**Kick-off: paste dispenser for a robot wrist**

A rental firm hires small collaborative robots to workshops that grease bearings and lay sealant. Many of those workshops have no compressed air. The firm wants a dispenser that bolts to the arm's wrist and meters paste from standard cartridges. Hirers change often and treat the units roughly. This is a premium product, and we plan 250 a year.

**Must fit**
- Arm flange ISO 9409-1-50-4-M6: centring recess Ø31.5, threads 8 mm deep, loose Ø6 pin. The wrist above it is Ø64, and its last joint is rated 9 N m.
- The arm carries 3 kg in all, including tool, cartridge and paste.
- Arm tool socket: M8, eight poles, 24 V, 0.6 A, RS485.
- 400 ml cartridges to DIN 1284, Ø53.5 × 235 mm.
- Common sealant nozzles, M15 × 1.5.

**Must do**
- Handle stiff pastes, NLGI 2 to 3, at up to 20 ml a minute. Doses repeat within 5%.
- Not drip between doses.
- Leave no more than 20 ml in a cartridge.
- Withstand 10 bar at the outlet, for a clogged nozzle, and a 300 N pull on any handle, in the direction it is meant to move.
- Stay within 150 × 160 × 450 mm when ready to work, without nozzle and lead.
- Work from 5 to 40 °C, with the electrics sealed to IP65.
- Let a hirer change cartridges without tools.
- Let the rental firm's bench replace whatever wears in the paste path without disturbing the drive.

**Our means**
We have CNC machining, sheet-metal work, 3D printing and electronics assembly in house. Regular suppliers do castings, mouldings, extrusions, springs, spinning, heat treatment and plating.

The designer's answer:

## What the paste and the hirer demand

Without air, the tool needs its own feed and its own metering. Three loads size it:

- **Clogged nozzle, 10 bar.** On a Ø9.9 screw this gives 77 mm² × 1 MPa = 77 N of thrust.
- **Handle pulled with 300 N.** This must reach the robot flange without bending anything.
- **Feed.** The cartridge bore is Ø51, or 2,043 mm², so each 100 N of push gives about 0.5 bar.

## Pushing the paste and metering it

| Choice | Option | Result |
|---|---|---|
| Metering | Motor-driven plunger | At 10 bar it needs 2,043 N. A 220 mm stroke behind a 235 mm cartridge is 455 mm before any motor: too tall |
| | **Spring feed, motor-driven auger** | The spring only fills the screw; the screw meters |
| Layout | Barrel in line above the pump | 302 + 34 + 173 ≈ 510 mm: too tall |
| | **Barrel beside the pump** | 402.5 mm |
| Rod latch | Notched rod | Its notches would run through the follower's O-ring |
| | **Tilting tab on a smooth rod** | Holds anywhere, released by thumb |

The barrel stands 68 mm from the auger. That is the funnel's mouth radius of 32.3, a 2.2 mm wall and the plate's lug. The flange axis lies 78 mm from the auger, which leaves 78 − 21.5 − 32 = 24.5 mm between pump column and wrist.

## The screw

The auger is Ø9.9 with a Ø7 root and 7.5 mm pitch. Its groove section is 8.57 mm² at a mean diameter of 8.45, so it sweeps 8.57 × π × 8.45 = 0.23 ml a turn, or 68 ml a minute at 300 rpm. A screw channel carries roughly half of what it sweeps, about 34 ml a minute.

Pumping against 10 bar takes 1 MPa × 228 mm³ / 2π = 0.036 N m. The NEMA 17 stepper gives 0.25 N m running, so no gearbox is needed. The rest covers paste shear and seal drag, which need testing.

A 626 bearing under a circlip takes the thrust, so the flexible coupling doesn't. A pressure lip seal sits below it, and a Ø2 weep hole lets leakage out before it reaches the bearing.

I leave out a shut-off valve. With 0.67 bar behind it, paste stands still in about 125 mm of groove if its yield stress exceeds 67,000 × 1.45 / (2 × 125) ≈ 390 Pa; the groove's side walls help further. The motor also turns back briefly after a dose. Thinner fluids will ooze.

The flights run in an acetal liner, the intended wear part. Unscrewing the knurled outlet frees first the liner, then the auger, which slips out of a hexagon socket. At 40 °C the liner grows 14.9 × 87 × 10⁻⁶ × 20 = 0.026 mm more than its aluminium bore. I give it 0.1 mm of play, since 0.04 mm would leave only 0.014 mm for the tolerances of both pieces.

## Emptying a whole cartridge in a short barrel

The follower travels 220 mm and sweeps 449 ml. To keep the barrel short, the spring nests inside the backing disc and the cup seal sits round it.

The spring has 2.3 mm wire and 18.5 active coils, is 495 mm free, and has a rate of 0.312 N/mm:

- full cartridge: (495 − 58) × 0.312 = 136 N, 0.67 bar
- empty: (495 − 278) × 0.312 = 68 N, 0.33 bar

A paste with 1 kPa wall stress loses about 4 × 1,000 × 45 / 10 = 18 kPa in the Ø10 passage, so little is in hand at the end.

Latched, the wire stands at 8 × 136 × 36.7 / (π × 2.3³) ≈ 1,045 MPa, with only some 8 mm left before solid. A stiffer, shorter spring would fade more over the stroke, so a wire grade that bears this stress without setting has to be settled with the spring maker.

Pulling the rod first brings its Ø6.5 neck under the follower's O-ring. Air then passes, and the follower leaves the paste without suction. Pushing the rod home shuts this vent.

The tab rocks on a ring 9.5 mm from the rod's axis. I expect it to settle near 6.5° under full spring load and to need a friction of about 0.06. The recess leaves room for further tilt.

## Holding on to the robot

A Ø31.48 spigot centres the tool. The pin sits in a radial slot, so it only sets the angle and can't fight the spigot.

Under 300 N at the barrel, the plate's lug is weakest at its screw seats: 300 × 41 mm over about 225 mm³ gives 55 MPa, far below the yield of 6061-T6, about 275. The rod's thinnest section, the Ø3.88 relief at its foot, sees 300 / 11.8 = 25 MPa, and shaft steel yields above 300.

If the whole 2.3 kg hung at the barrel's axis, the last wrist joint would see 2.3 × 9.81 × 0.1035 = 2.3 N m of its 9.

## Pieces at 250 a year

This volume doesn't pay for casting or injection tools. Shapes come from bar, tube, plate and sheet, with cutter radii in the milled corners.

| Pieces | Material | Process |
|---|---|---|
| Mount plate, cover | aluminium 6061-T6 | milled, anodised |
| Funnel, pump body | aluminium 6061-T6 | milled and turned, anodised |
| Outlet, spring seat | aluminium 6061-T6 | turned, anodised |
| Auger | stainless 420 | turned, hardened, ground |
| Liner, backing disc | acetal | turned |
| Lid | acetal | milled |
| Barrel, barrel ring | steel S235 | turned from tube, zinc plated |
| Cap | steel DC01 | spun, zinc plated |
| Follower washer | steel DC01 | laser-cut, zinc plated |
| Rod tab | steel C45 | laser-cut, bent, hardened, zinc plated |
| Guide sleeve | brass C360 | turned from hexagon bar |
| Rod | hardened shafting | ends turned |
| Stem, handle | 11SMnPb30 | turned, chromed |
| Springs | spring steel | coiled |
| Follower cup | NBR | moulded in a simple two-part mould |
| Gaskets | NBR, foam | cut from sheet |
| Control board | FR4 | four layers, assembled |

The barrel's 0.8 mm wall is too thin for a coarse thread, so a separate ring carries M64 × 2. Motor, coupling, bearing, shaft seal, O-rings, connectors and nozzle are bought.

## Wires that never twist

The board stands on spacers above the motor, with its encoder over a magnet on the rear shaft. Four motor wires rise through the cover's web. One M8 lead runs from the cover to the arm's tool socket; both ends turn with the flange.

## Building and servicing it

1. Fit seal, bearing and circlip in the pump body, and the coupling on the motor.
2. Clamp the mount plate between motor and pump body with four long M3 screws.
3. Insert auger, liner and outlet from below.
4. Add cover, board, receptacle and lid, then funnel and gasket.
5. Roll the barrel into its ring, lay in the spring seat, and crimp on the cap with the tab inside.
6. Insert spring, rod and follower from below; fit stem and handle.
7. Pin and bolt the pump unit to the arm, then screw in the barrel with its cartridge.

To change a cartridge, pull and latch the rod, unscrew the barrel, swap, screw back, press the tab and push the rod home.

## Against the brief

- **Envelope:** met as drawn, 135 × 145 × 402.5 mm; whether the relief valve, lever and stay asked for below fit in the 15, 15 and 47.5 mm left is to be checked. While loading, the handle stands 227 mm higher.
- **Payload:** met as drawn. The tool is budgeted at 1.7 kg and my piece-by-piece estimate is nearer 1.9; with cartridge and paste that is about 2.3 kg of the 3 allowed. The 0.7 kg left must also carry valve, lever, stay and denser sealants. To be weighed.
- **Flange, socket, cartridge, nozzle:** met. The Ø31.48 spigot enters the Ø31.5 recess, and the screws reach 10 − 3.5 = 6.5 mm into threads 8 deep. The plug is M8 with eight poles; at 20 ml a minute, some 175 rpm or 18.4 rad/s, the motor takes at most 0.25 × 18.4 + 5 = 9.6 W of the socket's 14.4. The Ø53.5 cartridge passes the barrel ring's Ø54 bore, and the outlet ends in M15 × 1.5.
- **20 ml a minute:** the screw has margin; feed near the end of a cartridge is to be tested, above all with NLGI 3. If it starves, the Ø10 passage has to be widened.
- **5% repeatability:** to be tested. Feed pressure halves over a cartridge, so the dose shifts somewhat with fill.
- **No drip:** to be tested on the softest paste.
- **Residue:** about 6 ml by geometry; to be tested.
- **10 bar:** missed. The outlet's thinnest wall sees only 1 × 4.5 / 1.8 = 2.5 MPa, but there is no relief valve. Without leakage, the motor's peak of 400 N mm could build 2π × 400 / 228 = 11 MPa, or 110 bar, before it stalls, so I limit the driver to the 0.75 A a phase that the motor runs on, or 0.75 × 400 = 300 N mm at a standstill. Paste drag needs torque too, so that alone can't hold 10 bar: it still allows 2π × 300 / 228 = 8.3 MPa. The outlet needs a relief valve that keeps it to 10 bar, one more piece to clean. Its seat, its spring and where it lets the paste out have to be worked out. The model below has neither this valve nor the lever and the stay that I ask for further down, and all three must be settled before release.
- **300 N:** met by calculation in lug and rod for a pull along the rod, missed at the arm's wrist. The rolled joints of cap and barrel, only 0.3 mm deep, carry the same pull; what they hold isn't shown and has to be worked out. Sideways on the handle, the same force would bend the lug for good: 300 × 300 / 225 = 400 MPa, so for rough hands the lug has to be made thicker. The hirer must also hold the barrel while pulling; otherwise 300 × 0.1035 = 31 N m reaches the arm's wrist, rated 9, and even the spring's 136 N makes 14. A squeeze lever on the cap, like a caulking gun's, must draw the rod in place of the pull handle; its leverage multiplies the 300 N on rod and cap, so their strength has to be worked out again, along with its strokes and weight.
- **IP65:** to be tested. It covers motor and board only; the barrel is vented and the pump weeps.
- **5 to 40 °C:** to be tested. At 40 °C the liner keeps 0.1 − 0.026 = 0.074 mm of play at nominal sizes, so bore and liner may each be 0.03 mm off, which turning holds. That leaves 0.014 mm, or about 11 K, for the motor's heat, which has to be measured; feeding cold grease is open.
- **Tool-free cartridge change:** met in layout; the barrel's rolled joint must carry the hand's torque by friction, which is to be tested.
- **Wear parts:** met for liner and auger. The lip seal has to be hooked out from below; to be tested.
- **Cost:** not costed.

Other weak spots: the cover meets the wrist when the last joint turns about 47° one way, and the barrel meets it the other way, so I limit that joint to 20° towards the cover and 90° towards the barrel in the arm's locked safety settings, where no hirer's program can undo it. At 90° the barrel's axis lies 78 mm behind the flange's and the arm's next joint begins 53 mm in front of it, which leaves 78 + 53 − 31 = 100 mm for a hand. That holds only while the forearm doesn't lean over the tool: the wrist's other two joints can swing it against the barrel, so their limits have still to be worked out. On the cover's side the wrist is too near for that at any angle, 24.5 mm, so I limit the arm's force there too; the squeeze is to be measured. The latch depends on friction and wears. If it slips, 136 N drives rod and follower at the hirer's hands, so a folding stay must prop the drawn rod off the cap, at the cost of one more motion per cartridge. Its hinge, its catch and where it folds away have to be worked out together with the lever. The feed spring's life is unproven; its fatigue between 68 and 136 N has to be worked out. With the pin's slot at its widest, remounting can shift the nozzle by up to (0.05 + 0.01) × 78 / 25 + 0.01 ≈ 0.2 mm either way, so fine beads need the tool point taught again.

design.py (build123d, millimetres) builds the pieces and their assembly, and ends with product, the parts list, where each made piece names the folder of its shop programs. Its other words: bodies: what moves as one, the first standing still; joins: how the copies of a body hold; joints: a tree, each at 0 in the pose drawn; after: joints that move first; holds_by: the pair that keeps a setting, or hand, or load; flexible: thin and springy; stops: copies that meet at the end of a range; springs: their two ends; cables: drawn only; order: each copy with the way it comes from, and how far; show: about six seconds of the product at work; stands: false if it is held, hung or bolted down; mounted: what a wall, door or bench holds; set: formed after fitting; part_of: the larger machine; yearly: how many are made in a year; spec: the ratings, loads, sizes and flows of such a product; drives: what moves each axis; tools: tool points with their payload; tolerances: datums, sizes and fits that matter, by piece. Part 1 of 3:

FILE: design.py
"""Airless dispenser for 400 ml cartridges, bolted to the wrist of its host arm.

A spring and follower feed paste from the cartridge through the funnel to a stepper-driven auger, which meters it out of the nozzle.
It is made for stiff pastes (NLGI 2 to 3), which stand still in the auger's narrow groove when it stops, so it has no valve."""
import math

from build123d import *


# Layout. The tool's zero lies on the auger's axis, in the mounting face.
FLANGE_Y = 78
BARREL_X = -68
SQUARE, BEVEL = 43, 4  # section of the pump column
LEAD_IN = 0.5
EDGE = 0.3
CLEAR = {3: 3.4, 6: 6.6}  # clearance holes
CORE = {3: 2.5, 6: 5}  # tap drills
DRILL_POINT = 118

# Mount plate
PLATE_T = 10
RING_D, RING_BORE, RING_BLEND = 63, 34, 20
NECK_W = SQUARE - 2 * BEVEL
BOLT_CIRCLE, PIN_D, RECESS_D = 50, 6, 31.5  # ISO 9409-1-50-4-M6
CENTRING_D, CENTRING_H, CENTRING_BORE, CENTRING_WEB = RECESS_D - 0.02, 3, 27, 2  # centres the tool in the flange's recess
PIN_SLOT_W, PIN_SLOT_L = PIN_D + 0.06, 6.6  # radial, so that the pin only clocks the tool and leaves the centring to the spigot
PIN_FLANK_BAND = 0.02  # plus or minus, on each flank
PIN_DEPTH = 6.3  # the loose pin is shut in between plate and flange
M6_SEAT_D, M6_SEAT_DEPTH = 10.5, 6.5
FLANGE_SCREW_L, FUNNEL_SCREW_L = 10, 12  # the host's threads are 8 deep
LUG_W, LUG_END = 33, 33.5
LUG_SCREW_X, LUG_SCREW_PITCH = 27, 20
PLATE_CORNER_R = 3.5  # cutter radius at the lug and the neck
MOTOR_PITCH, PILOT_D, PILOT_H = 31, 22, 2  # NEMA 17

# Pump body, from its top face down
BODY_H = 44.5
NOSE_R, NOSE_ANGLE = 16.5, 37
SPIGOT_D, SPIGOT_H = PILOT_D - 0.03, 2.5  # shares the motor's bore in the plate
BEARING_BORE, BEARING_D, BEARING_W, BEARING_SEAT = 6, 19, 6, 18  # 626 bearing
CLIP_D, CLIP_W, CLIP_T = 20, 1.1, 1  # DIN 472 groove
RACE_RELIEF_D, RACE_RELIEF_H = 16, 0.5  # frees the bearing's inner ring
DRAIN_D, DRAIN_H, WEEP_D = 10, 3, 2  # leakage leaves here before it reaches the bearing
SEAL_BORE, SEAL_D, SEAL_W, SEAL_PRESS = 8, 14, 4, 0.2  # goes in from below, so the paste presses it onto its shoulder
SEAL_SEAT = BEARING_SEAT + RACE_RELIEF_H + DRAIN_H
WEEP_Z = SEAL_SEAT - DRAIN_H / 2
GALLERY_D, SEAL_LEAD = 15, 1  # the gallery's bore runs on to the boss's end and takes the liner
BOSS_END, BOSS_D = 61.5, 20.95
BOSS_THREAD, BOSS_PITCH, BOSS_THREAD_END = 24, 1.5, 54
BOSS_RELIEF_D, BOSS_RELIEF_W = 21.6, 2.5
BOSS_GROOVE_D, BOSS_GROOVE_W, BOSS_GROOVE_Z = 17.8, 2.7, 58.3
PORT_Z, INLET_Z, PASSAGE_D, PASSAGE_ANGLE = 28.5, 31, 10, 20
PORT_D, PORT_DEPTH, PORT_RING_D, PORT_RING_DEPTH = 18.2, 4.9, 21.1, 2.7  # the O-ring seals round the funnel's nipple
TIE_SEAT_D, TIE_SEAT, TIE_L = 6, 31, 45

# Outlet, from its top face down
OUTLET_D, OUTLET_H, OUTLET_CHAMFER, OUTLET_GAP, OUTLET_EDGE = 30, 30, 3, 0.5, 1
OUTLET_THREAD_L, OUTLET_RELIEF_D, OUTLET_RELIEF_END = 8, 24.4, 10.5
OUTLET_BORE, OUTLET_LEAD, OUTLET_FLOOR, OUTLET_WAY = 21, 1.5, 27.5, 9  # its floor clamps the liner
TIP_THREAD, TIP_PITCH, TIP_L = 15, 1.5, 15  # M15 x 1.5, as on a sealant cartridge
TIP_RELIEF_D, TIP_RELIEF_W = 12.6, 3

# Diamond knurls: (teeth round, rows along, depth)
OUTLET_KNURL, BAND_KNURL, PLUG_KNURL = (30, 32, 0.55), (72, 12, 0.4), (20, 8, 0.3)

# Liner, from the boss's end: the auger's lower bearing and the pump's wear part
LINER_D, LINER_L, LINER_BORE = GALLERY_D - 0.1, 26, 10
LINER_HEAD_D, LINER_HEAD_H = OUTLET_BORE - 0.2, BODY_H + OUTLET_GAP + OUTLET_FLOOR - BOSS_END
LINER_LIP_H = 1.2  # keeps the auger in its coupling

# Auger, from its thrust shoulder
SHANK_D, SHANK_L = BEARING_BORE - 0.01, 13.5  # slips out of bearing and coupling once outlet and liner are off
DRIVE_HEX, DRIVE_PLAY, DRIVE_L = 5, 0.05, 6.5
JOURNAL_L, AUGER_NECK_D, AUGER_NECK_L, AUGER_L, AUGER_TIP_L = 8.5, 6.8, 5.5, 54.5, 1.9
AUGER_D, AUGER_ROOT, AUGER_PITCH, AUGER_LAND, AUGER_FLANK = 9.9, 7, 7.5, 1.2, 15

# Motor and coupling, from the mounting face
STACK_W, STACK_H, STACK_CORNER_D, STACK_RIB_PITCH = 42, 30, 51, 2
BELL_W, BELL_H = 38, 8  # rear bell
MOTOR_H = STACK_H + BELL_H
SHAFT_D, SHAFT_L, SHAFT_FLAT, REAR_SHAFT_L = 5, 11.5, 0.5, 2.5
MOTOR_TAP_DEPTH, BELL_TAP_DEPTH = 5, 6
COUPLING_D, COUPLING_L, COUPLING_TOP, COUPLING_SCREW = 16, 18, 2.5, 3
GRUB_L = 5

# Cover, from its lower rim up, and lid
COVER_H, COVER_WALL, COVER_CORNER_R = 40, 2, 4.5
COVER_ROOM = SQUARE - 2 * COVER_WALL
GASKET_T, GASKET_SET = 2, 1.35  # closed-cell foam under cover and lid, free and squeezed
WEB_Z, WEB_T, WEB_BORE = BELL_H + GASKET_SET, 2, 33
SPACER_H, SPACER_AF, SPACER_STUD = 5, 5, 8
SOCKET_Z, SOCKET_D, SOCKET_PLAY = 28, 8, 0.05  # M8 x 1 receptacle
SOCKET_FLAT = 3.5  # from the axis; keeps the receptacle from turning
SLOT_W, SLOT_Z, TONGUE_Z = 4.5, 34.2, 35.5
SLOT_DEPTH, SLOT_R = 0.9, 1.6  # blind, so that the gasket runs on behind it
LAMP_X, LAMP_Z, LAMP_D, LAMP_PRESS = -7.5, 18, 3, 0.1
LID_SCREW_Z, LID_SCREW_L, COUNTERSINK_D = 35, 10, 6.8
LID_RING_CORD, LID_RING_Z = 0.8, 1.05  # O-ring under each screw's head
LID_T, LID_EDGE, LID_PLAY, LID_SPIGOT_H = 1.7, 0.8, 0.1, 3.5
LID_LUG_W, LID_LUG_T, LID_LUG_H = 9, 8.5, 10.5
LID_NOTCH_W, LID_NOTCH_L, LID_NOTCH_R = 13, 4.2, 2.2  # cutter's way round the tongue

# Control board
BOARD_W, BOARD_T, BOARD_R, BOARD_HOLE = 38, 1.6, 4, 3.2
BOARD_Z = STACK_H + WEB_Z + WEB_T + SPACER_H
WIRE_X, NOTCH_W, NOTCH_END, NOTCH_R = -14, 7, -12.5, 1
MOTOR_HEADER_X, MOTOR_HEADER_PITCH = -7, 2  # JST PH, 4 ways
LEAD_HEADER_X, LEAD_HEADER_PITCH = 7, 1.25  # JST GH, 8 ways

# Funnel, from the cup's axis and top face
CUP_D, FUNNEL_EDGE = 71, 0.6
FUNNEL_FACE_X = -BARREL_X - SQUARE / 2
FUNNEL_STEP_X = -BARREL_X - LUG_END
FUNNEL_H, FUNNEL_FAR_H, FUNNEL_KNEE_X = 50.5, 27, 33
KEEL_W, KEEL_ANGLE = 16, 25
FUNNEL_BLEND = 6.5  # cutter radius between cup and neck
MOUTH_D, MOUTH_DEPTH = 64.6, 1.5  # takes the barrel's threaded ring
CUP_RELIEF_D, CUP_THREAD_END, CUP_RELIEF_END, CUP_LEAD = 64.4, 10.5, 14, 3.5  # a cone leads the cartridge's rim into the seat
CUP_SEAT_D, CUP_DEPTH = 57.8, 20  # centres the gasket
CONE_D, SUMP_D, SUMP_DEPTH = 46, 18, 34
NIPPLE_D, NIPPLE_L, NIPPLE_LEAD = 18, 4.5, 0.7  # enters the pump's port
FUNNEL_TAP_DEPTH, FUNNEL_DRILL_DEPTH = 11, 14
PASSAGE_L = 40

# Cartridge to DIN 1284, and its gasket
CARTRIDGE_D, CARTRIDGE_BORE, CARTRIDGE_L = 53.5, 51, 235
CARTRIDGE_RIM_D, CARTRIDGE_RIM_T = 56.6, 1
SEAT_GASKET_D, SEAT_GASKET_BORE, SEAT_GASKET_T, SEAT_GASKET_SET = 57.4, 52, 2, 1.7  # hand-tight
CARTRIDGE_Z = -CUP_DEPTH + SEAT_GASKET_SET

# Barrel ring, from its lower face. It carries the coarse thread that a grease gun has rolled into its tube
BARREL_THREAD, BARREL_PITCH = 64, 2
FERRULE_Z = CARTRIDGE_Z + CARTRIDGE_RIM_T
FERRULE_H, FERRULE_SEAT = -FERRULE_Z, 4
FERRULE_NOSE_D, FERRULE_NOSE_H, FERRULE_BORE = 57.6, 1.3, 54  # the nose centres the cartridge and bears on its rim
FERRULE_PLAY, BEAD_Z, BEAD_W, BEAD_DEPTH = 0.1, 5, 3, 0.3  # the tube is rolled out into the ring and its groove

# Barrel, from its lower end
BARREL_D, BARREL_WALL, BARREL_L = 58, 0.8, 270
BAND_D, BAND_W, BAND_PITCH, BAND_FIRST, BANDS = 58.6, 15, 32.5, 109, 4  # the knurl raises the bands
BAND_STARTS = [BAND_FIRST + k * BAND_PITCH for k in range(BANDS)]
BARREL_Z = FERRULE_Z + FERRULE_SEAT
BARREL_TOP = BARREL_Z + BARREL_L

# Cap, from its rim up
SHEET_T = 1
CAP_LAP, CAP_SHOULDER, CAP_H = 11.9, 15.5, 25
CAP_FLARE, CAP_FLARE_H, CAP_CORNER_R = 0.8, 3, 2.5
CAP_PLAY, CRIMP_DEPTH, CRIMP_TOP, CRIMP_RAMP = 0.15, 0.3, 6.5, 1  # the skirt is rolled into a groove in the barrel, which leaves a faint waist
DOME_R, DOME_FLAT_R, DOME_BLEND = 36, 6.5, 2
ROD_HOLE = 8.5
CAP_Z = BARREL_TOP - CAP_LAP

# Spring seat, from the barrel's top: the cap traps it, and it guides the rod and carries the tab
SEAT_D, SEAT_T, SEAT_PILOT_D, SEAT_PILOT_H = 57.4, 1.5, BARREL_D - 2 * BARREL_WALL - 0.3, 1.5
SEAT_WELL_D, SEAT_WELL_Z, SEAT_CROWN_D, SEAT_CROWN_Z = 39.6, 3, 43, 4.5  # the spring stands in a well that reaches up into the dome
GUIDE_D, GUIDE_END, GUIDE_BORE = 14, 20, 8.05
FULCRUM_D, FULCRUM_BORE, FULCRUM_Z = 26, 23, 6
FULCRUM_FLOOR_Z = 3  # the tab's toe dips into the ring as load and wear tilt it further
BREATHER_D, BREATHER_R = 3, 15

# Rod tab
TAB_T, TAB_W, TAB_TOE, TAB_TAIL, TAB_CORNER_R = 3, 13, 8, 32.5, 4
TAB_KNEE, TAB_BEND, TAB_BEND_R, TAB_K = 15, 9, 6, 0.43
TAB_HOLE, TAB_LAND, TAB_RELIEF_D = 8.03, 0.3, 9  # a close hole with a short land, so that it locks a greasy rod
TAB_SLOT_W, TAB_SLOT_START, TAB_SLOT_END, TAB_SLOT_R = 15, 12, 21, 1.2  # its inner edge stays clear of the tab at full tilt
TAB_SPRING_D, TAB_SPRING_WIRE, TAB_SPRING_COILS, TAB_SPRING_FREE = 10.2, 0.4, 2, 10

# Follower, from the middle of the rod's O-ring. The spring nests in the backing disc, and the cup sits at the disc's rear
STROKE = 220
DISC_D, DISC_SHOULDER, DISC_NOSE_D, DISC_FACE = 50, 11, 44.5, 13.5
DISC_LEAD_D, DISC_LEAD_H = 48, 3  # finds the mouth of a new cartridge
DISC_WELL_D, DISC_HUB_D, DISC_FLOOR = 41, 30, 12  # the spring's well
DISC_POCKET_D, DISC_HOLE, DISC_WEB_LOW, DISC_WEB_TOP = 27, 14.1, 2.4, 1  # the pocket takes washer, nut and socket wrench
DISC_RING_D, DISC_RING_DEPTH = 16.4, 2  # an O-ring seals the disc on the sleeve
DISC_GROOVE_D, DISC_GROOVE_W, DISC_RIM_T = 44, 7.5, 1.5  # carries the cup
CUP_HEEL_D, CUP_LIP_D, CUP_H, CUP_FLOOR, CUP_ROOT_R = 49.6, 51.8, 7, 2, 0.5
CUP_TIP_D, CUP_TIP_T, CUP_TIP_H = 49.6, 0.8, 2.5  # leads the lip into a new cartridge
CUP_HOLE, CUP_HUB_T = 43.6, 1  # stretched into the disc's groove
CUP_CLEAR = 1  # latched back, the cup stands this far behind a new cartridge's end
FOLLOWER_Z = FERRULE_Z + DISC_SHOULDER  # run empty, the disc rests on the cartridge's flange
CUP_HEEL_Z = CARTRIDGE_Z + CARTRIDGE_L + CUP_CLEAR + CUP_H - STROKE - FOLLOWER_Z
DISC_TOP = CUP_HEEL_Z + DISC_RIM_T
WASHER_D, WASHER_T, WASHER_HOLE = 26, 1.5, 12.3
SLEEVE_BORE, SLEEVE_THREAD, SLEEVE_PITCH, SLEEVE_END = 8.1, 12, 1, 11.5
SLEEVE_SEAT_D, SLEEVE_AF, SLEEVE_HEX_H, SLEEVE_TUBE_D = 14, 17, 6, 10.5
SLEEVE_LEAD_L, SLEEVE_LEAD_ANGLE, SLEEVE_LEAD_RADII = 0.6, 20, (0.1, 0.5)  # leads the disc's O-ring onto its seat
SLEEVE_GROOVE_D, SLEEVE_GROOVE_W = 10.5, 2
SLEEVE_TOP = BARREL_TOP - GUIDE_END - STROKE - FOLLOWER_Z
SPRING_D, SPRING_WIRE, SPRING_COILS, SPRING_FREE = 39, 2.3, 18.5, 495  # long and soft: 136 N on a full cartridge, 68 N on an empty one
SPRING_Z = FOLLOWER_Z - DISC_FLOOR
SPRING_L = BARREL_TOP + SEAT_WELL_Z - SPRING_Z

# Vent: while the rod carries the follower, its neck lies under the O-ring, and air passes by the sleeve's notch, the neck and
# the cross hole to the spring's side. Pushed home, the rod shuts it
VENT_LIFT, VENT_NOTCH_D, VENT_HOLE_D, VENT_HOLE_Z = 7, 3, 2, 3.5
VENT_NECK_D, VENT_NECK_L, VENT_RAMP = 6.5, 14, 3

# Rod, stem and handle
ROD_D = 8  # hardened and ground shafting, h6
ROD_FOOT, ROD_HEAD = (5, 0.8, 8.3), (6, 1, 13.1)  # studs: (thread, pitch, length)
ROD_WASHER_T = 1
STEM_D, STEM_L, STEM_SOCKET, STEM_SOCKET_D, STEM_BORE = 11, 20.1, 14, 8.1, 6.2
HANDLE_D, HANDLE_L, HANDLE_CHAMFER, HANDLE_TURN = 14, 44, 1, -10
HANDLE_SEAT, HANDLE_SEAT_D, HANDLE_THREAD, HANDLE_TAP, HANDLE_DRILL = 5.6, 11.2, ROD_HEAD[0], 8.5, 10
ROD_Z = FOLLOWER_Z - SLEEVE_END - VENT_LIFT
STEM_Z = CAP_Z + CAP_H
HANDLE_Z = STEM_Z + STEM_L + HANDLE_SEAT
ROD_L = STEM_Z + STEM_SOCKET - ROD_Z
ROD_STROKE = VENT_LIFT + STROKE

# Nozzle: (diameter, depth) from its mouth
NOZZLE_GAP, NOZZLE_WALL = 1, 0.8
NOZZLE = [(17.5, 0), (17.5, 15), (16.5, 16), (15.5, 35), (14, 50), (11.8, 66), (4.8, 106)]
OUTLET_Z = -PLATE_T - BODY_H - OUTLET_GAP
NOZZLE_Z = OUTLET_Z - OUTLET_H - NOZZLE_GAP
NOZZLE_TIP = NOZZLE_Z - NOZZLE[-1][1]

# Lead
LEAD_D, PLUG_D, BOOT_END_D = 4.5, 9.6, 6.5
PANEL_NUT_D, PANEL_NUT_AF, PANEL_NUT_T, COUPLER_L = 14, 13, 3, 7
COLLAR_D, COLLAR_T, COLLAR_RING_BORE, COLLAR_RING_CORD = 11.5, 4, 8.2, 1  # the receptacle goes in from inside, with its wires and plug on
COUPLING_NUT_L = 8
BOOT_END, BOOT_WAY = (38, 12, -7), (1, 0.65, -0.3)
WRIST_PLUG_X, WRIST_PLUG_L, WRIST_SOCKET_Z = 15, 22, 30

# Host wrist: three like joints, each from the crossing of its axis and its branch
WRIST_REACH, WRIST_STEP, WRIST_DROP = 104.05, 85.35, 92.1  # UR3e
JOINT_D, JOINT_FOOT, JOINT_BLEND, BRANCH_L = 64, 44, 7, 35.5
JOINT_BORE, BRANCH_BORE = 58, 52
JOINT_GAP = WRIST_STEP - JOINT_FOOT - BRANCH_L
FIRST_FOOT = WRIST_REACH - BRANCH_L - JOINT_GAP
JOINT_RIM, RIM_TILT, JOINT_TOP, TOP_TILT = 29.5, 12, 46.5, 7
JOINT_LID_H, JOINT_SCREW_R, JOINT_SCREW_Z = 26, 26.5, 40
JOINT_SHAFT_D, JOINT_WAY, DRIVE_TOP = 30, 9, 14
WRIST_YAW, FOREARM_RISE = 0, 28
FOREARM_BRANCH_L, FOREARM_D, FOREARM_STUB = 43, 54, 20

UP = (Align.CENTER, Align.CENTER, Align.MIN)
DOWN = (Align.CENTER, Align.CENTER, Align.MAX)


def tan(degrees):
    return math.tan(math.radians(degrees))


def sin(degrees):
    return math.sin(math.radians(degrees))


def cos(degrees):
    return math.cos(math.radians(degrees))


def half_section(points):
    """A sketch in the XZ plane from (radius, z) corners, to be revolved about Z."""
    with BuildSketch(Plane.XZ) as section:
        Polygon(*points, align=None)
    return section.sketch


def column_section(z=0):
    with BuildSketch(Plane.XY.offset(z)) as section:
        Rectangle(SQUARE, SQUARE)
        chamfer(section.vertices(), BEVEL)
    return section.sketch


def motor_holes():
    return GridLocations(MOTOR_PITCH, MOTOR_PITCH, 2, 2)


def drilled(d, depth):
    """Half section of a blind hole that runs down from z = 0, with the drill's point."""
    return half_section([(0, 0), (d / 2, 0), (d / 2, -depth), (0, -depth - d / 2 / tan(DRILL_POINT / 2))])


def tapped_hole(d, thread, depth):
    """What drill and tap take away, down from z = 0."""
    with BuildPart() as hole:
        revolve(drilled(CORE[d], depth), Axis.Z)
        Cylinder(d / 2, thread, align=DOWN)
    return hole.part


def passage(length):
    """A paste way, as its drill leaves it."""
    with BuildPart() as hole:
        revolve(drilled(PASSAGE_D, length), Axis.Z)
        Cylinder(PASSAGE_D / 2, PASSAGE_D, align=UP)
    return hole.part


def knurled(d, width, teeth, rows, depth):
    """A round from z = 0 up, covered with pyramids whose tips lie on the diameter d."""
    def node(i, j):
        r, turn = d / 2 - depth * ((i + j + 1) % 2), 180 * (i % (2 * teeth)) / teeth
        return r * cos(turn), r * sin(turn), width * j / rows

    flanks = [[node(i, j), node(i + a, j), node(i, j + b)] for j in range(rows + 1) for i in range(1 - j % 2, 2 * teeth, 2)
              for a in (-1, 1) for b in (-1, 1) if 0 <= j + b <= rows]
    ends = [[node(i, j) for i in range(2 * teeth)] for j in (0, rows)]
    return Solid(Shell([Face(Wire.make_polygon(corners)) for corners in flanks + ends]))


def dome_height(r, inside=False):
    """Height of the cap's dome over its rim, at a distance r from the rod."""
    centre = CAP_H - math.sqrt(DOME_R**2 - DOME_FLAT_R**2)
    return centre + math.sqrt((DOME_R - SHEET_T * inside) ** 2 - r**2)


# Pump unit

def plate_outline():
    half, corner = SQUARE / 2, SQUARE / 2 - BEVEL
    lug_root = half + corner - LUG_W / 2
    with BuildSketch() as outline:
        Polygon((-corner, -half), (corner, -half), (half, -corner), (half, corner), (NECK_W / 2, half), (NECK_W / 2, FLANGE_Y),
                (-NECK_W / 2, FLANGE_Y), (-NECK_W / 2, half), (-lug_root, LUG_W / 2), (-LUG_END, LUG_W / 2), (-LUG_END, -LUG_W / 2),
                (-lug_root, -LUG_W / 2), align=None)
        with Locations((0, FLANGE_Y)):
            Circle(RING_D / 2)
        fillet(outline.vertices().filter_by(lambda v: abs(abs(v.X) - NECK_W / 2) < 0.01 and half + 1 < v.Y < FLANGE_Y), RING_BLEND)
        fillet(outline.vertices().filter_by(lambda v: abs(v.X + lug_root) < 0.01 or abs(v.Y - half) < 0.01), PLATE_CORNER_R)
    return outline.sketch


def pin_slots():
    with BuildSketch() as slots:
        with Locations((0, FLANGE_Y)):
            with Locations(*PIN_SLOTS):
                SlotOverall(PIN_SLOT_L, PIN_SLOT_W)
    return slots.sketch


def make_mount_plate():
    with BuildPart() as plate:
        extrude(plate_outline(), -PLATE_T)
        # Wrist side: the spigot centres the tool and any of four pin slots clocks it; the screw heads sink into the underside
        extrude(pin_slots(), -PIN_DEPTH, mode=Mode.SUBTRACT)
        chamfer(plate.edges(Select.LAST).group_by(Axis.Z)[-1], EDGE)
        with Locations((0, FLANGE_Y)):
            Cylinder(CENTRING_D / 2, CENTRING_H, align=UP)
        chamfer(plate.edges().group_by(Axis.Z)[-1], LEAD_IN)
        with Locations(Location((0, FLANGE_Y, -PLATE_T), (180, 0, 0))):
            CounterBoreHole(CENTRING_BORE / 2, RING_BORE / 2, PLATE_T - CENTRING_WEB)
            with PolarLocations(BOLT_CIRCLE / 2, 4, 45):
                CounterBoreHole(CLEAR[6] / 2, M6_SEAT_D / 2, M6_SEAT_DEPTH)
        # One bore centres the motor above and the pump body below
        Hole(PILOT_D / 2)
        with motor_holes():
            Hole(CLEAR[3] / 2)
        # Funnel lug
        with Locations((-LUG_SCREW_X, 0)):
            with GridLocations(0, LUG_SCREW_PITCH, 1, 2):
                CounterBoreHole(CLEAR[6] / 2, M6_SEAT_D / 2, M6_SEAT_DEPTH)
        chamfer(plate.edges().filter_by(GeomType.CIRCLE).filter_by(lambda e: abs(e.radius - PILOT_D / 2) < 0.01), LEAD_IN)
    return plate.part


def body_outside():
    """(radius, z) of the turned nose and boss, from the boss's end up."""
    thread, relief, groove = BOSS_THREAD / 2, BOSS_RELIEF_D / 2, BOSS_GROOVE_W / 2
    run = thread - relief
    return [(BOSS_D / 2 - LEAD_IN, -BOSS_END), (BOSS_D / 2, -BOSS_END + 2 * LEAD_IN),
            (BOSS_D / 2, -BOSS_GROOVE_Z - groove), (BOSS_GROOVE_D / 2, -BOSS_GROOVE_Z - groove),
            (BOSS_GROOVE_D / 2, -BOSS_GROOVE_Z + groove), (BOSS_D / 2, -BOSS_GROOVE_Z + groove),
            (BOSS_D / 2, -BOSS_THREAD_END), (relief, -BOSS_THREAD_END), (thread, -BOSS_THREAD_END + run),
            (thread, -BODY_H - BOSS_RELIEF_W), (relief, -BODY_H - BOSS_RELIEF_W), (relief, -BODY_H),
            (NOSE_R, -BODY_H), (SQUARE, -BODY_H + (SQUARE - NOSE_R) * tan(NOSE_ANGLE))]


def bearing_seat():
    """(radius, z) of the upper bore, from the top down."""
    clip, relief = BEARING_SEAT - BEARING_W, BEARING_SEAT + RACE_RELIEF_H
    return [(BEARING_D / 2 + LEAD_IN, SPIGOT_H), (BEARING_D / 2, SPIGOT_H - LEAD_IN),
            (BEARING_D / 2, -clip + CLIP_W), (CLIP_D / 2, -clip + CLIP_W), (CLIP_D / 2, -clip), (BEARING_D / 2, -clip),
            (BEARING_D / 2, -BEARING_SEAT), (RACE_RELIEF_D / 2, -BEARING_SEAT), (RACE_RELIEF_D / 2, -relief), (DRAIN_D / 2, -relief)]


def gallery():
    """(radius, z) of the lower bore, from the seal's shoulder down."""
    return [(DRAIN_D / 2, -SEAL_SEAT), (SEAL_D / 2, -SEAL_SEAT), (SEAL_D / 2, -SEAL_SEAT - SEAL_W), (GALLERY_D / 2, -SEAL_SEAT - SEAL_W - SEAL_LEAD),
            (GALLERY_D / 2, -BOSS_END + LEAD_IN), (GALLERY_D / 2 + LEAD_IN, -BOSS_END)]


INLET_L = (SQUARE - PASSAGE_D) / 2


def make_pump_body():
    spigot = [(SQUARE, 0), (SPIGOT_D / 2, 0), (SPIGOT_D / 2, SPIGOT_H - LEAD_IN), (SPIGOT_D / 2 - LEAD_IN, SPIGOT_H)]
    side = Plane((-SQUARE / 2, 0, 0), x_dir=(0, -1, 0), z_dir=(-1, 0, 0))
    with BuildPart() as body:
        revolve(half_section(body_outside() + spigot + bearing_seat() + gallery()), Axis.Z)
        extrude(column_section(SPIGOT_H), -SPIGOT_H - BOSS_END, mode=Mode.INTERSECT)
        # Tie screws, from below into the motor
        with Locations(Location((0, 0, -BODY_H), (180, 0, 0))):
            with motor_holes():
                CounterBoreHole(CLEAR[3] / 2, TIE_SEAT_D / 2, BODY_H - TIE_SEAT, BODY_H)
        # Inlet port with its O-ring seat, and the passage to the gallery
        with Locations(side):
            with Locations((0, -PORT_Z)):
                Cylinder(PORT_D / 2, PORT_DEPTH, align=DOWN, mode=Mode.SUBTRACT)
                Cylinder(PORT_RING_D / 2, PORT_RING_DEPTH, align=DOWN, mode=Mode.SUBTRACT)
            with Locations((0, -INLET_Z)):
                add(passage(INLET_L), mode=Mode.SUBTRACT)
        with Locations(Location((0, 0, -WEEP_Z), (-90, 0, 0))):
            Cylinder(WEEP_D / 2, SQUARE, align=UP, mode=Mode.SUBTRACT)
    return body.part


def liner_outside():
    """(radius, z) from the inlet end down."""
    tube, head = LINER_D / 2, LINER_HEAD_D / 2
    return [(tube - LEAD_IN, LINER_L), (tube, LINER_L - LEAD_IN), (tube, 0), (head, 0), (head, LEAD_IN - LINER_HEAD_H), (head - LEAD_IN, -LINER_HEAD_H)]


def liner_bore():
    """(radius, z) from the inlet end down."""
    bore, lip = LINER_BORE / 2, LINER_LIP_H - LINER_HEAD_H
    return [(bore + 1, LINER_L), (bore, LINER_L - 1), (bore, lip), (OUTLET_WAY / 2, lip), (OUTLET_WAY / 2, -LINER_HEAD_H)]


def make_liner():
    with BuildPart() as liner:
        revolve(half_section(liner_outside() + liner_bore()[::-1]), Axis.Z)
    return liner.part


def outlet_outside():
    """(radius, z) from the nozzle spigot's end up."""
    end, thread, relief = -OUTLET_H - TIP_L, TIP_THREAD / 2, TIP_RELIEF_D / 2
    return [(relief, end), (thread, end + thread - relief), (thread, -OUTLET_H - TIP_RELIEF_W), (relief, -OUTLET_H - TIP_RELIEF_W),
            (relief, -OUTLET_H), (OUTLET_D / 2 - OUTLET_CHAMFER, -OUTLET_H), (OUTLET_D / 2, -OUTLET_H + OUTLET_CHAMFER),
            (OUTLET_D / 2, -OUTLET_EDGE), (OUTLET_D / 2 - OUTLET_EDGE, 0)]


def outlet_bore():
    """(radius, z) from the top down."""
    return [(BOSS_THREAD / 2 + EDGE, 0), (BOSS_THREAD / 2, -EDGE), (BOSS_THREAD / 2, -OUTLET_THREAD_L), (OUTLET_RELIEF_D / 2, -OUTLET_THREAD_L),
            (OUTLET_RELIEF_D / 2, -OUTLET_RELIEF_END), (OUTLET_BORE / 2 + 2 * EDGE, -OUTLET_RELIEF_END), (OUTLET_BORE / 2, -OUTLET_RELIEF_END - OUTLET_LEAD),
            (OUTLET_BORE / 2, -OUTLET_FLOOR), (OUTLET_WAY / 2, -OUTLET_FLOOR), (OUTLET_WAY / 2, -OUTLET_H - TIP_L)]


def make_outlet():
    *spigot, foot, low, high, top = outlet_outside()
    r = OUTLET_D / 2
    with BuildPart() as outlet:
        with Locations((0, 0, -OUTLET_H)):
            add(knurled(OUTLET_D, OUTLET_H, *OUTLET_KNURL))
        # The chamfers run through the knurl
        revolve(half_section([foot, (r + 1, low[1] + 1), (r + 1, -OUTLET_H)]), Axis.Z, mode=Mode.SUBTRACT)
        revolve(half_section([top, (r + 1, high[1] - 1), (r + 1, 0)]), Axis.Z, mode=Mode.SUBTRACT)
        revolve(half_section([(0, -OUTLET_H - TIP_L), *spigot, (0, -OUTLET_H)]), Axis.Z)
        revolve(half_section([(0, 0), *outlet_bore(), (0, -OUTLET_H - TIP_L)]), Axis.Z, mode=Mode.SUBTRACT)
    return outlet.part


def auger_screw():
    """(radius, z) from the tip up to the journal."""
    land, neck, top = AUGER_D / 2, AUGER_NECK_D / 2, -JOURNAL_L - AUGER_NECK_L
    return [(land - AUGER_TIP_L, -AUGER_L), (land, AUGER_TIP_L - AUGER_L), (land, top), (neck, top), (neck, -JOURNAL_L)]


def auger_shaft():
    """(radius, z) from the journal up; the cone at the top finds the coupling's socket."""
    journal, shank = SEAL_BORE / 2, SHANK_D / 2
    return [(journal, -JOURNAL_L), (journal, -1), (journal - EDGE, 0), (shank, 0), (shank, SHANK_L - 1), (shank - 1, SHANK_L)]


AUGER_DEPTH = (AUGER_D - AUGER_ROOT) / 2
AUGER_FLOOR = AUGER_PITCH - AUGER_LAND - 2 * AUGER_DEPTH * tan(AUGER_FLANK)


def drive_outline():
    with BuildSketch() as outline:
        RegularPolygon((DRIVE_HEX - DRIVE_PLAY) / 2, 6, major_radius=False)
    return outline.sketch


def make_auger():
    """Right-handed, so it feeds downward when it turns anticlockwise seen from above."""
    start, split_z = -AUGER_L - AUGER_PITCH, -JOURNAL_L - AUGER_NECK_L / 2
    root, half, flare = AUGER_ROOT / 2, AUGER_FLOOR / 2, (AUGER_DEPTH + EDGE) * tan(AUGER_FLANK)
    turns = math.ceil((AUGER_L - JOURNAL_L - AUGER_NECK_L) / AUGER_PITCH + 0.5) + 1
    with BuildPart() as turn:
        groove = half_section([(root, start - half), (AUGER_D / 2 + EDGE, start - half - flare), (AUGER_D / 2 + EDGE, start + half + flare), (root, start + half)])
        sweep(groove, Helix(AUGER_PITCH, AUGER_PITCH, AUGER_D / 2, (0, 0, start), mode=Mode.PRIVATE), is_frenet=True)
    with BuildPart() as auger:
        revolve(half_section([(0, -AUGER_L), *auger_screw()[:-1], (AUGER_NECK_D / 2, split_z), (0, split_z)]), Axis.Z)
        for k in range(turns):
            with Locations((0, 0, k * AUGER_PITCH)):
                add(turn.part, mode=Mode.SUBTRACT)
        revolve(half_section([(0, split_z), (AUGER_NECK_D / 2, split_z), auger_screw()[-1], *auger_shaft(), (0, SHANK_L)]), Axis.Z)
        with BuildSketch(Plane.XY.offset(SHANK_L)):
            Circle(SHANK_D)
            add(drive_outline(), mode=Mode.SUBTRACT)
        extrude(amount=-DRIVE_L, mode=Mode.SUBTRACT)
    return auger.part


def cover_room(z=0):
    with BuildSketch(Plane.XY.offset(z)) as room:
        RectangleRounded(COVER_ROOM, COVER_ROOM, COVER_CORNER_R)
    return room.sketch


def slot_outline():
    with BuildSketch(Plane.YZ.offset(SQUARE / 2)) as outline:
        with Locations((0, SLOT_Z)):
            RectangleRounded(SLOT_W, COVER_H - SLOT_Z + 2 * SLOT_R, SLOT_R, align=(Align.CENTER, Align.MIN))
    return outline.sketch


def socket_outline(plane, play=0):
    """Section of the receptacle's thread, with its flat toward the plane's -y."""
    with BuildSketch(plane) as outline:
        Circle(SOCKET_D / 2 + play)
        with Locations((0, -SOCKET_FLAT - play)):
            Rectangle(SOCKET_D, SOCKET_D, align=(Align.CENTER, Align.MAX), mode=Mode.SUBTRACT)
    return outline.sketch


SOCKET_FACE = Plane((SQUARE / 2, 0, SOCKET_Z), x_dir=(0, 1, 0), z_dir=(1, 0, 0))


def make_cover():
    front = Plane.XZ.offset(SQUARE / 2)
    with BuildPart() as cover:
        extrude(column_section(), COVER_H)
        # Room for the motor's bell below the web, for the board above it
        extrude(cover_room(), WEB_Z, mode=Mode.SUBTRACT)
        extrude(cover_room(WEB_Z + WEB_T), COVER_H, mode=Mode.SUBTRACT)
        Hole(WEB_BORE / 2)
        with motor_holes():
            Hole(CLEAR[3] / 2)
        extrude(socket_outline(SOCKET_FACE, SOCKET_PLAY), -COVER_WALL, mode=Mode.SUBTRACT)
        # The lid's tongue lies in this slot and keys the lid one way round
        extrude(slot_outline(), -SLOT_DEPTH, mode=Mode.SUBTRACT)
        with Locations(front):
            with Locations((LAMP_X, LAMP_Z)):
                Cylinder(LAMP_D / 2, COVER_WALL, align=DOWN, mode=Mode.SUBTRACT)
        for side in (-1, 1):
            with Locations(Location((0, side * SQUARE / 2, LID_SCREW_Z), (-90 * side, 0, 0))):
                sink = (COUNTERSINK_D - CLEAR[3]) / 2
                Cone(CLEAR[3] / 2, COUNTERSINK_D / 2, sink, align=DOWN, mode=Mode.SUBTRACT)
                Cylinder(CLEAR[3] / 2, COVER_WALL, align=DOWN, mode=Mode.SUBTRACT)
    return cover.part


LID_Z = STACK_H + COVER_H + GASKET_SET
LID_FIT = COVER_ROOM - 2 * LID_PLAY
LID_SCREW_DROP = COVER_H + GASKET_SET - LID_SCREW_Z
TONGUE_H = COVER_H + GASKET_SET - TONGUE_Z
TONGUE_W, TONGUE_T = SLOT_W - 2 * LID_PLAY, SLOT_DEPTH - LID_PLAY


def lid_spigot_outline():
    with BuildSketch() as outline:
        RectangleRounded(LID_FIT, LID_FIT, COVER_CORNER_R)
        with Locations((LID_FIT / 2, 0)):
            RectangleRounded(2 * LID_NOTCH_L, LID_NOTCH_W, LID_NOTCH_R, mode=Mode.SUBTRACT)
    return outline.sketch


def lid_lugs_outline():
    with BuildSketch() as outline:
        with GridLocations(0, LID_FIT - LID_LUG_T, 1, 2):
            Rectangle(LID_LUG_W, LID_LUG_T)
    return outline.sketch


def lid_tongue_outline():
    with BuildSketch() as outline:
        with Locations((SQUARE / 2, 0)):
            Rectangle(TONGUE_T, TONGUE_W, align=(Align.MAX, Align.CENTER))
    return outline.sketch


def make_lid():
    with BuildPart() as lid:
        extrude(column_section(), LID_T)
        chamfer(lid.edges().group_by(Axis.Z)[-1], LID_EDGE)
        extrude(lid_spigot_outline(), -LID_SPIGOT_H)
        extrude(lid_lugs_outline(), -LID_LUG_H)
        extrude(lid_tongue_outline(), -TONGUE_H)
        for side in (-1, 1):
            with Locations(Location((0, side * LID_FIT / 2, -LID_SCREW_DROP), (-90 * side, 0, 0))):
                Cylinder(3 / 2, LID_LUG_T, align=DOWN, mode=Mode.SUBTRACT)
    return lid.part


def lid_gasket_outline():
    with BuildSketch() as outline:
        add(column_section())
        RectangleRounded(LID_FIT, LID_FIT, COVER_CORNER_R, mode=Mode.SUBTRACT)
        add(lid_tongue_outline(), mode=Mode.SUBTRACT)
    return outline.sketch


def make_lid_gasket():
    with BuildPart() as gasket:
        extrude(lid_gasket_outline(), GASKET_T)
    return gasket.part


def motor_gasket_outline():
    with BuildSketch() as outline:
        RectangleRounded(BELL_W, BELL_W, BOARD_R)
        Circle(WEB_BORE / 2, mode=Mode.SUBTRACT)
        with motor_holes():
            Circle(CLEAR[3] / 2, mode=Mode.SUBTRACT)
    return outline.sketch


def make_motor_gasket():
    with BuildPart() as gasket:
        extrude(motor_gasket_outline(), GASKET_T)
    return gasket.part


def board_outline():
    with BuildSketch() as outline:
        RectangleRounded(BOARD_W, BOARD_W, BOARD_R)
        with Locations((NOTCH_END, 0)):
            RectangleRounded(BOARD_W, NOTCH_W, NOTCH_R, align=(Align.MAX, Align.CENTER), mode=Mode.SUBTRACT)
    return outline.sketch


def make_board():
    with BuildPart() as board:
        extrude(board_outline(), BOARD_T)
        with motor_holes():
            Hole(BOARD_HOLE / 2)
    return board.part


# Funnel and barrel

FUNNEL_SLOPE = math.degrees(math.atan2(FUNNEL_H - FUNNEL_FAR_H, FUNNEL_KNEE_X + CUP_D / 2))
FUNNEL_SCREW_X = -BARREL_X - LUG_SCREW_X
FUNNEL_PORT_Z = -PLATE_T - PORT_Z


def funnel_outline(end=FUNNEL_FACE_X):
    with BuildSketch() as outline:
        Circle(CUP_D / 2)
        Rectangle(end, LUG_W, align=(Align.MIN, Align.CENTER))
        fillet(outline.vertices().filter_by(lambda v: 0 < v.X < CUP_D / 2), FUNNEL_BLEND)
    return outline.sketch


def cup_bore():
    """(radius, z) of the cup, from its mouth down."""
    thread, relief, seat = BARREL_THREAD / 2, CUP_RELIEF_D / 2, CUP_SEAT_D / 2
    return [(MOUTH_D / 2, 0), (MOUTH_D / 2, -MOUTH_DEPTH), (thread, -MOUTH_DEPTH - EDGE), (thread, -CUP_THREAD_END), (relief, -CUP_THREAD_END),
            (relief, -CUP_RELIEF_END), (seat, -CUP_RELIEF_END - CUP_LEAD), (seat, -CUP_DEPTH), (CONE_D / 2, -CUP_DEPTH), (SUMP_D / 2, -SUMP_DEPTH)]

def make_funnel():
    rise = CUP_D * tan(KEEL_ANGLE)
    with BuildPart() as funnel:
        extrude(funnel_outline(), -FUNNEL_H)
        chamfer(funnel.edges().group_by(Axis.Z)[-1], FUNNEL_EDGE)
        # Underside: a slope along the passage and a bevel on each side of the keel
        with BuildSketch(Plane.XZ):
            Polygon((FUNNEL_KNEE_X, -FUNNEL_H), (-CUP_D, -FUNNEL_H + (FUNNEL_KNEE_X + CUP_D) * tan(FUNNEL_SLOPE)), (-CUP_D, -FUNNEL_H), align=None)
        extrude(amount=CUP_D, both=True, mode=Mode.SUBTRACT)
        with BuildSketch(Plane.YZ):
            Polygon((KEEL_W / 2, -FUNNEL_H), (KEEL_W / 2 + CUP_D, -FUNNEL_H), (KEEL_W / 2 + CUP_D, rise - FUNNEL_H), align=None)
            mirror(about=Plane.YZ)
        extrude(amount=CUP_D, both=True, mode=Mode.SUBTRACT)
        # Step for the plate's lug
        with Locations((FUNNEL_STEP_X, 0)):
            Box(CUP_D, CUP_D, PLATE_T, align=(Align.MIN, Align.CENTER, Align.MAX), mode=Mode.SUBTRACT)
        with Locations((FUNNEL_SCREW_X, 0, -PLATE_T)):
            with GridLocations(0, LUG_SCREW_PITCH, 1, 2):
                add(tapped_hole(6, FUNNEL_TAP_DEPTH, FUNNEL_DRILL_DEPTH), mode=Mode.SUBTRACT)
        revolve(half_section([(0, 0), *cup_bore(), (0, -SUMP_DEPTH)]), Axis.Z, mode=Mode.SUBTRACT)
        with BuildSketch(Plane.YZ.offset(FUNNEL_FACE_X)):
            with Locations((0, FUNNEL_PORT_Z)):
                Circle(NIPPLE_D / 2)
        extrude(amount=NIPPLE_L)
        chamfer(funnel.edges().group_by(Axis.X)[-1], NIPPLE_LEAD)
        with Locations(Location((FUNNEL_FACE_X, 0, FUNNEL_PORT_Z), (0, 90 + PASSAGE_ANGLE, 0))):
            add(passage(PASSAGE_L), mode=Mode.SUBTRACT)
    return funnel.part


def ring(outside, bore, height):
    with BuildPart() as part:
        Cylinder(outside / 2, height, align=UP)
        Hole(bore / 2)
    return part.part


def make_barrel_gasket():
    return ring(SEAT_GASKET_D, SEAT_GASKET_BORE, SEAT_GASKET_T)


def crimp_groove():
    """(radius, z) of the groove under the cap's skirt, from below."""
    r, rim = BARREL_D / 2, BARREL_L - CAP_LAP
    return [(r, rim + CAP_FLARE_H - CRIMP_RAMP), (r - CRIMP_DEPTH, rim + CAP_FLARE_H), (r - CRIMP_DEPTH, rim + CRIMP_TOP), (r, rim + CRIMP_TOP + CRIMP_RAMP)]


def bead(r):
    """(radius, z) of the bead on a wall of radius r, from below."""
    return [(r, BEAD_Z - BEAD_W / 2), (r + BEAD_DEPTH, BEAD_Z - BEAD_W / 2 + CRIMP_RAMP), (r + BEAD_DEPTH, BEAD_Z + BEAD_W / 2 - CRIMP_RAMP), (r, BEAD_Z + BEAD_W / 2)]


def barrel_section(outside=(), inside=()):
    """Half section of the tube, with further corners on its outside and its inside."""
    r, bore = BARREL_D / 2, BARREL_D / 2 - BARREL_WALL
    return half_section([(bore, 0), (r - EDGE, 0), (r, EDGE), *outside, *crimp_groove(), (r, BARREL_L - EDGE), (r - EDGE, BARREL_L), (bore, BARREL_L), *inside])


def make_barrel():
    """Four knurled bands give the hand its grip."""
    r, bed = BARREL_D / 2, (BARREL_D - BARREL_WALL) / 2
    beds = [corner for z in BAND_STARTS for corner in ((r, z), (bed, z), (bed, z + BAND_W), (r, z + BAND_W))]
    with BuildPart() as band:
        add(knurled(BAND_D, BAND_W, *BAND_KNURL))
        Hole(bed)
    with BuildPart() as barrel:
        revolve(barrel_section(bead(r) + beds, bead(r - BARREL_WALL)[::-1]), Axis.Z)
        with Locations(*[(0, 0, z) for z in BAND_STARTS]):
            add(band.part)
    return barrel.part


def ferrule_outside():
    """(radius, z) from the lower face up."""
    nose, thread = FERRULE_NOSE_D / 2, BARREL_THREAD / 2
    return [(nose - EDGE, 0), (nose, EDGE), (nose, FERRULE_NOSE_H), (thread, FERRULE_NOSE_H + thread - nose), (thread, FERRULE_H - EDGE), (thread - EDGE, FERRULE_H)]


def ferrule_bore():
    """(radius, z) from the top down."""
    socket, bore, groove = (BARREL_D + FERRULE_PLAY) / 2, FERRULE_BORE / 2, FERRULE_SEAT + BEAD_Z
    low, high, floor = groove - BEAD_W / 2 + CRIMP_RAMP / 2, groove + BEAD_W / 2 - CRIMP_RAMP / 2, BARREL_D / 2 + BEAD_DEPTH
    return [(socket + LEAD_IN, FERRULE_H), (socket, FERRULE_H - LEAD_IN), (socket, high), (floor, high), (floor, low), (socket, low), (socket, FERRULE_SEAT),
            (bore + LEAD_IN, FERRULE_SEAT), (bore, FERRULE_SEAT - LEAD_IN), (bore, EDGE), (bore + EDGE, 0)]


def make_barrel_ring():
    with BuildPart() as ferrule:
        revolve(half_section(ferrule_outside() + ferrule_bore()), Axis.Z)
    return ferrule.part


def spun(line, thickness=SHEET_T):
    """Half section of a spun piece: one sheet's thickness on the outside of the mandrel's line."""
    with BuildSketch(Plane.XZ) as section:
        with BuildLine():
            add(line)
            offset(amount=thickness, side=Side.RIGHT)
        make_face()
    return section.sketch


def cap_mandrel(crimped=True):
    """The cap's inside, from its rim to the rod's hole; the blank's skirt is straight."""
    wall, shoulder, floor = BARREL_D / 2 + CAP_PLAY, CAP_SHOULDER - SHEET_T, BARREL_D / 2 - CRIMP_DEPTH
    skirt = [(floor, CAP_FLARE_H), (floor, CRIMP_TOP), (wall, CRIMP_TOP + CRIMP_RAMP * (wall - floor) / CRIMP_DEPTH)] if crimped else [(wall, CAP_FLARE_H)]
    centre = dome_height(0) - DOME_R
    foot = math.sqrt((DOME_R - SHEET_T) ** 2 - (shoulder - centre) ** 2)
    crown = math.sqrt((DOME_R - SHEET_T) ** 2 - (CAP_H - SHEET_T - centre) ** 2)
    with BuildLine() as line:
        Polyline((BARREL_D / 2 + CAP_FLARE, 0), *skirt, (wall, shoulder), (foot, shoulder))
        RadiusArc((foot, shoulder), (crown, CAP_H - SHEET_T), SHEET_T - DOME_R)
        Line((crown, CAP_H - SHEET_T), (ROD_HOLE / 2, CAP_H - SHEET_T))
        for corner in [*skirt, (wall, shoulder)]:
            fillet(line.vertices().sort_by_distance(corner)[0], CAP_CORNER_R)
        fillet(line.vertices().sort_by_distance((foot, shoulder))[0], DOME_BLEND + SHEET_T)
        fillet(line.vertices().sort_by_distance((crown, CAP_H - SHEET_T))[0], 2 * CAP_CORNER_R)
    return line.wire()


def tab_slot_outline():
    with BuildSketch() as outline:
        with Locations((TAB_SLOT_START, 0)):
            RectangleRounded(TAB_SLOT_END - TAB_SLOT_START, TAB_SLOT_W, TAB_SLOT_R, align=(Align.MIN, Align.CENTER))
    return outline.sketch


def make_cap(crimped=True):
    with BuildPart() as cap:
        revolve(spun(cap_mandrel(crimped)), Axis.Z)
        extrude(tab_slot_outline(), CAP_H, mode=Mode.SUBTRACT)
    return cap.part


def seat_underside():
    """(radius, z) from the guide's end up to the flange's rim."""
    guide, pilot = GUIDE_D / 2, SEAT_PILOT_D / 2
    return [(guide - LEAD_IN, -GUIDE_END), (guide, LEAD_IN - GUIDE_END), (guide, -SEAT_PILOT_H), (pilot - EDGE, -SEAT_PILOT_H), (pilot, EDGE - SEAT_PILOT_H),
            (pilot, 0), (SEAT_D / 2, 0), (SEAT_D / 2, SEAT_T)]


def seat_top():
    """(radius, z) from the flange inward, over the ring that the tab rocks on."""
    return [(SEAT_CROWN_D / 2, SEAT_T), (SEAT_CROWN_D / 2, SEAT_CROWN_Z), (FULCRUM_D / 2, SEAT_CROWN_Z), (FULCRUM_D / 2, FULCRUM_Z), (FULCRUM_BORE / 2, FULCRUM_Z),
            (FULCRUM_BORE / 2, FULCRUM_FLOOR_Z), (GUIDE_BORE / 2, FULCRUM_FLOOR_Z)]


def breathers():
    return GridLocations(0, 2 * BREATHER_R, 1, 2)


def make_spring_seat():
    with BuildPart() as seat:
        revolve(half_section([*seat_underside(), *seat_top(), (GUIDE_BORE / 2, LEAD_IN - GUIDE_END), (GUIDE_BORE / 2 + LEAD_IN, -GUIDE_END)]), Axis.Z)
        with BuildSketch(Plane.XY.offset(-SEAT_PILOT_H)):
            Circle(SEAT_WELL_D / 2)
            Circle(FULCRUM_D / 2, mode=Mode.SUBTRACT)
        extrude(amount=SEAT_PILOT_H + SEAT_WELL_Z, mode=Mode.SUBTRACT)
        with breathers():
            Hole(BREATHER_D / 2)
    return seat.part


def disc_outside():
    """(radius, z) from the face up: nose, shoulder, lead-in, the cup's groove and the rim behind it."""
    r, nose, groove, low = DISC_D / 2, DISC_NOSE_D / 2, DISC_GROOVE_D / 2, CUP_HEEL_Z - DISC_GROOVE_W
    return [(nose - LEAD_IN, -DISC_FACE), (nose, LEAD_IN - DISC_FACE), (nose, -DISC_SHOULDER), (DISC_LEAD_D / 2, -DISC_SHOULDER), (r, DISC_LEAD_H - DISC_SHOULDER),
            (r, low), (groove, low), (groove, CUP_HEEL_Z), (r, CUP_HEEL_Z), (r, DISC_TOP - LEAD_IN), (r - LEAD_IN, DISC_TOP)]


def disc_pocket():
    """(radius, z) from the face up, through the O-ring's recess and the web."""
    pocket, recess, hole, floor = DISC_POCKET_D / 2, DISC_RING_D / 2, DISC_HOLE / 2, DISC_RING_DEPTH - DISC_WEB_LOW
    return [(pocket + EDGE, -DISC_FACE), (pocket, EDGE - DISC_FACE), (pocket, -DISC_WEB_LOW), (recess + EDGE, -DISC_WEB_LOW), (recess, EDGE - DISC_WEB_LOW),
            (recess, floor), (hole, floor), (hole, DISC_WEB_TOP)]


def disc_bore():
    """(radius, z) from the rim down to the web."""
    well, hole = DISC_WELL_D / 2, DISC_HOLE / 2
    return [(well + LEAD_IN, DISC_TOP), (well, DISC_TOP - LEAD_IN), (well, DISC_WEB_TOP), (hole + EDGE, DISC_WEB_TOP), (hole, DISC_WEB_TOP - EDGE)]


def make_backing_disc():
    """Latched back, it stays in the cartridge's empty end with play all round, and so leads the cup in."""
    with BuildPart() as disc:
        revolve(half_section(disc_outside() + disc_bore() + disc_pocket()[-2::-1]), Axis.Z)
        with BuildSketch(Plane.XY.offset(DISC_WEB_TOP)):
            Circle(DISC_WELL_D / 2)
            Circle(DISC_HUB_D / 2, mode=Mode.SUBTRACT)
        extrude(amount=-DISC_WEB_TOP - DISC_FLOOR, mode=Mode.SUBTRACT)
    return disc.part


def make_follower_cup():
    """From its heel down. Its lip faces the paste, which presses it against the cartridge."""
    lip, heel, tip, hole = CUP_LIP_D / 2, CUP_HEEL_D / 2, CUP_TIP_D / 2, CUP_HOLE / 2
    with BuildPart() as cup:
        with BuildSketch(Plane.XZ) as section:
            Polygon((hole, 0), (hole, -CUP_H), (hole + CUP_HUB_T, -CUP_H), (hole + CUP_HUB_T, -CUP_FLOOR), (tip - CUP_TIP_T, -CUP_FLOOR), (tip - CUP_TIP_T, -CUP_H),
                    (tip, -CUP_H), (lip, CUP_TIP_H - CUP_H), (heel, 0), align=None)
            fillet(section.vertices().filter_by(lambda v: v.Y > -CUP_FLOOR - 0.01), CUP_ROOT_R)
        revolve(axis=Axis.Z)
    return cup.part


def make_follower_washer():
    return ring(WASHER_D, WASHER_HOLE, WASHER_T)


def sleeve_lead_in():
    """(radius, z) of the cone on the O-ring's seat, from the washer's shoulder up; both its edges are rounded."""
    seat = SLEEVE_SEAT_D / 2
    return [(seat - SLEEVE_LEAD_L * tan(SLEEVE_LEAD_ANGLE), -DISC_WEB_LOW), (seat, SLEEVE_LEAD_L - DISC_WEB_LOW)]


def sleeve_outside():
    """(radius, z) from the threaded end up; the hexagon is the bar's own."""
    thread, relief, corner = SLEEVE_THREAD / 2, SLEEVE_THREAD / 2 - 0.75, SLEEVE_AF / 2 / cos(30)
    top = DISC_WEB_TOP + SLEEVE_HEX_H
    return [(relief, -SLEEVE_END), (thread, -SLEEVE_END + 0.75), (thread, -DISC_WEB_LOW - WASHER_T), (relief, -DISC_WEB_LOW - WASHER_T),
            (relief, -DISC_WEB_LOW), *sleeve_lead_in(), (SLEEVE_SEAT_D / 2, DISC_WEB_TOP), (SLEEVE_AF / 2, DISC_WEB_TOP),
            (corner + EDGE, DISC_WEB_TOP + 1), (corner + EDGE, top - 1), (SLEEVE_AF / 2, top), (SLEEVE_TUBE_D / 2, top),
            (SLEEVE_TUBE_D / 2, SLEEVE_TOP - EDGE), (SLEEVE_TUBE_D / 2 - EDGE, SLEEVE_TOP)]


def make_guide_sleeve():
    with BuildPart() as sleeve:
        with BuildSketch(Plane.XZ) as section:
            Polygon((0, -SLEEVE_END), *sleeve_outside(), (0, SLEEVE_TOP), align=None)
            for corner, radius in zip(sleeve_lead_in(), SLEEVE_LEAD_RADII):
                fillet(section.vertices().sort_by_distance(corner)[0], radius)
        revolve(axis=Axis.Z)
        with BuildSketch(Plane.XY.offset(-SLEEVE_END)):
            RegularPolygon(SLEEVE_AF / 2, 6, major_radius=False)
        extrude(amount=SLEEVE_END + SLEEVE_TOP, mode=Mode.INTERSECT)
        Hole(SLEEVE_BORE / 2)
        Cylinder(SLEEVE_GROOVE_D / 2, SLEEVE_GROOVE_W, mode=Mode.SUBTRACT)
        # Vent: a notch across the end, and a cross hole above the O-ring
        with BuildSketch(Plane.XZ):
            with Locations((0, -SLEEVE_END)):
                Circle(VENT_NOTCH_D / 2)
            with Locations((0, VENT_HOLE_Z)):
                Circle(VENT_HOLE_D / 2)
        extrude(amount=SLEEVE_AF, both=True, mode=Mode.SUBTRACT)
    return sleeve.part


def stud(d, pitch, length):
    """(radius, distance from the shoulder) of a threaded end, from its tip back."""
    thread, relief, run_out = d / 2, d / 2 - 0.7 * pitch, 1.5 * pitch
    return [(relief, length), (thread, length - thread + relief), (thread, run_out), (relief, run_out), (relief, 0)]


def rod_foot():
    """(radius, z) from the lower tip up to the bar's own diameter."""
    return [*((r, -z) for r, z in stud(*ROD_FOOT)), (VENT_NECK_D / 2, 0), (VENT_NECK_D / 2, VENT_NECK_L), (ROD_D / 2, VENT_NECK_L + VENT_RAMP)]


def rod_head():
    """(radius, z) from the upper tip down to the bar's own diameter."""
    return [*((r, ROD_L + z) for r, z in stud(*ROD_HEAD)), (ROD_D / 2 - EDGE, ROD_L), (ROD_D / 2, ROD_L - 1)]


def make_rod():
    foot, head = rod_foot(), rod_head()
    with BuildPart() as rod:
        revolve(half_section([(0, foot[0][1]), *foot, *head[::-1], (0, head[0][1])]), Axis.Z)
    return rod.part


def make_stem():
    with BuildPart() as stem:
        Cylinder(STEM_D / 2, STEM_L, align=UP)
        chamfer(stem.edges().filter_by(GeomType.CIRCLE), EDGE)
        with Locations(Rotation(180, 0, 0)):
            CounterBoreHole(STEM_BORE / 2, STEM_SOCKET_D / 2, STEM_SOCKET)
    return stem.part
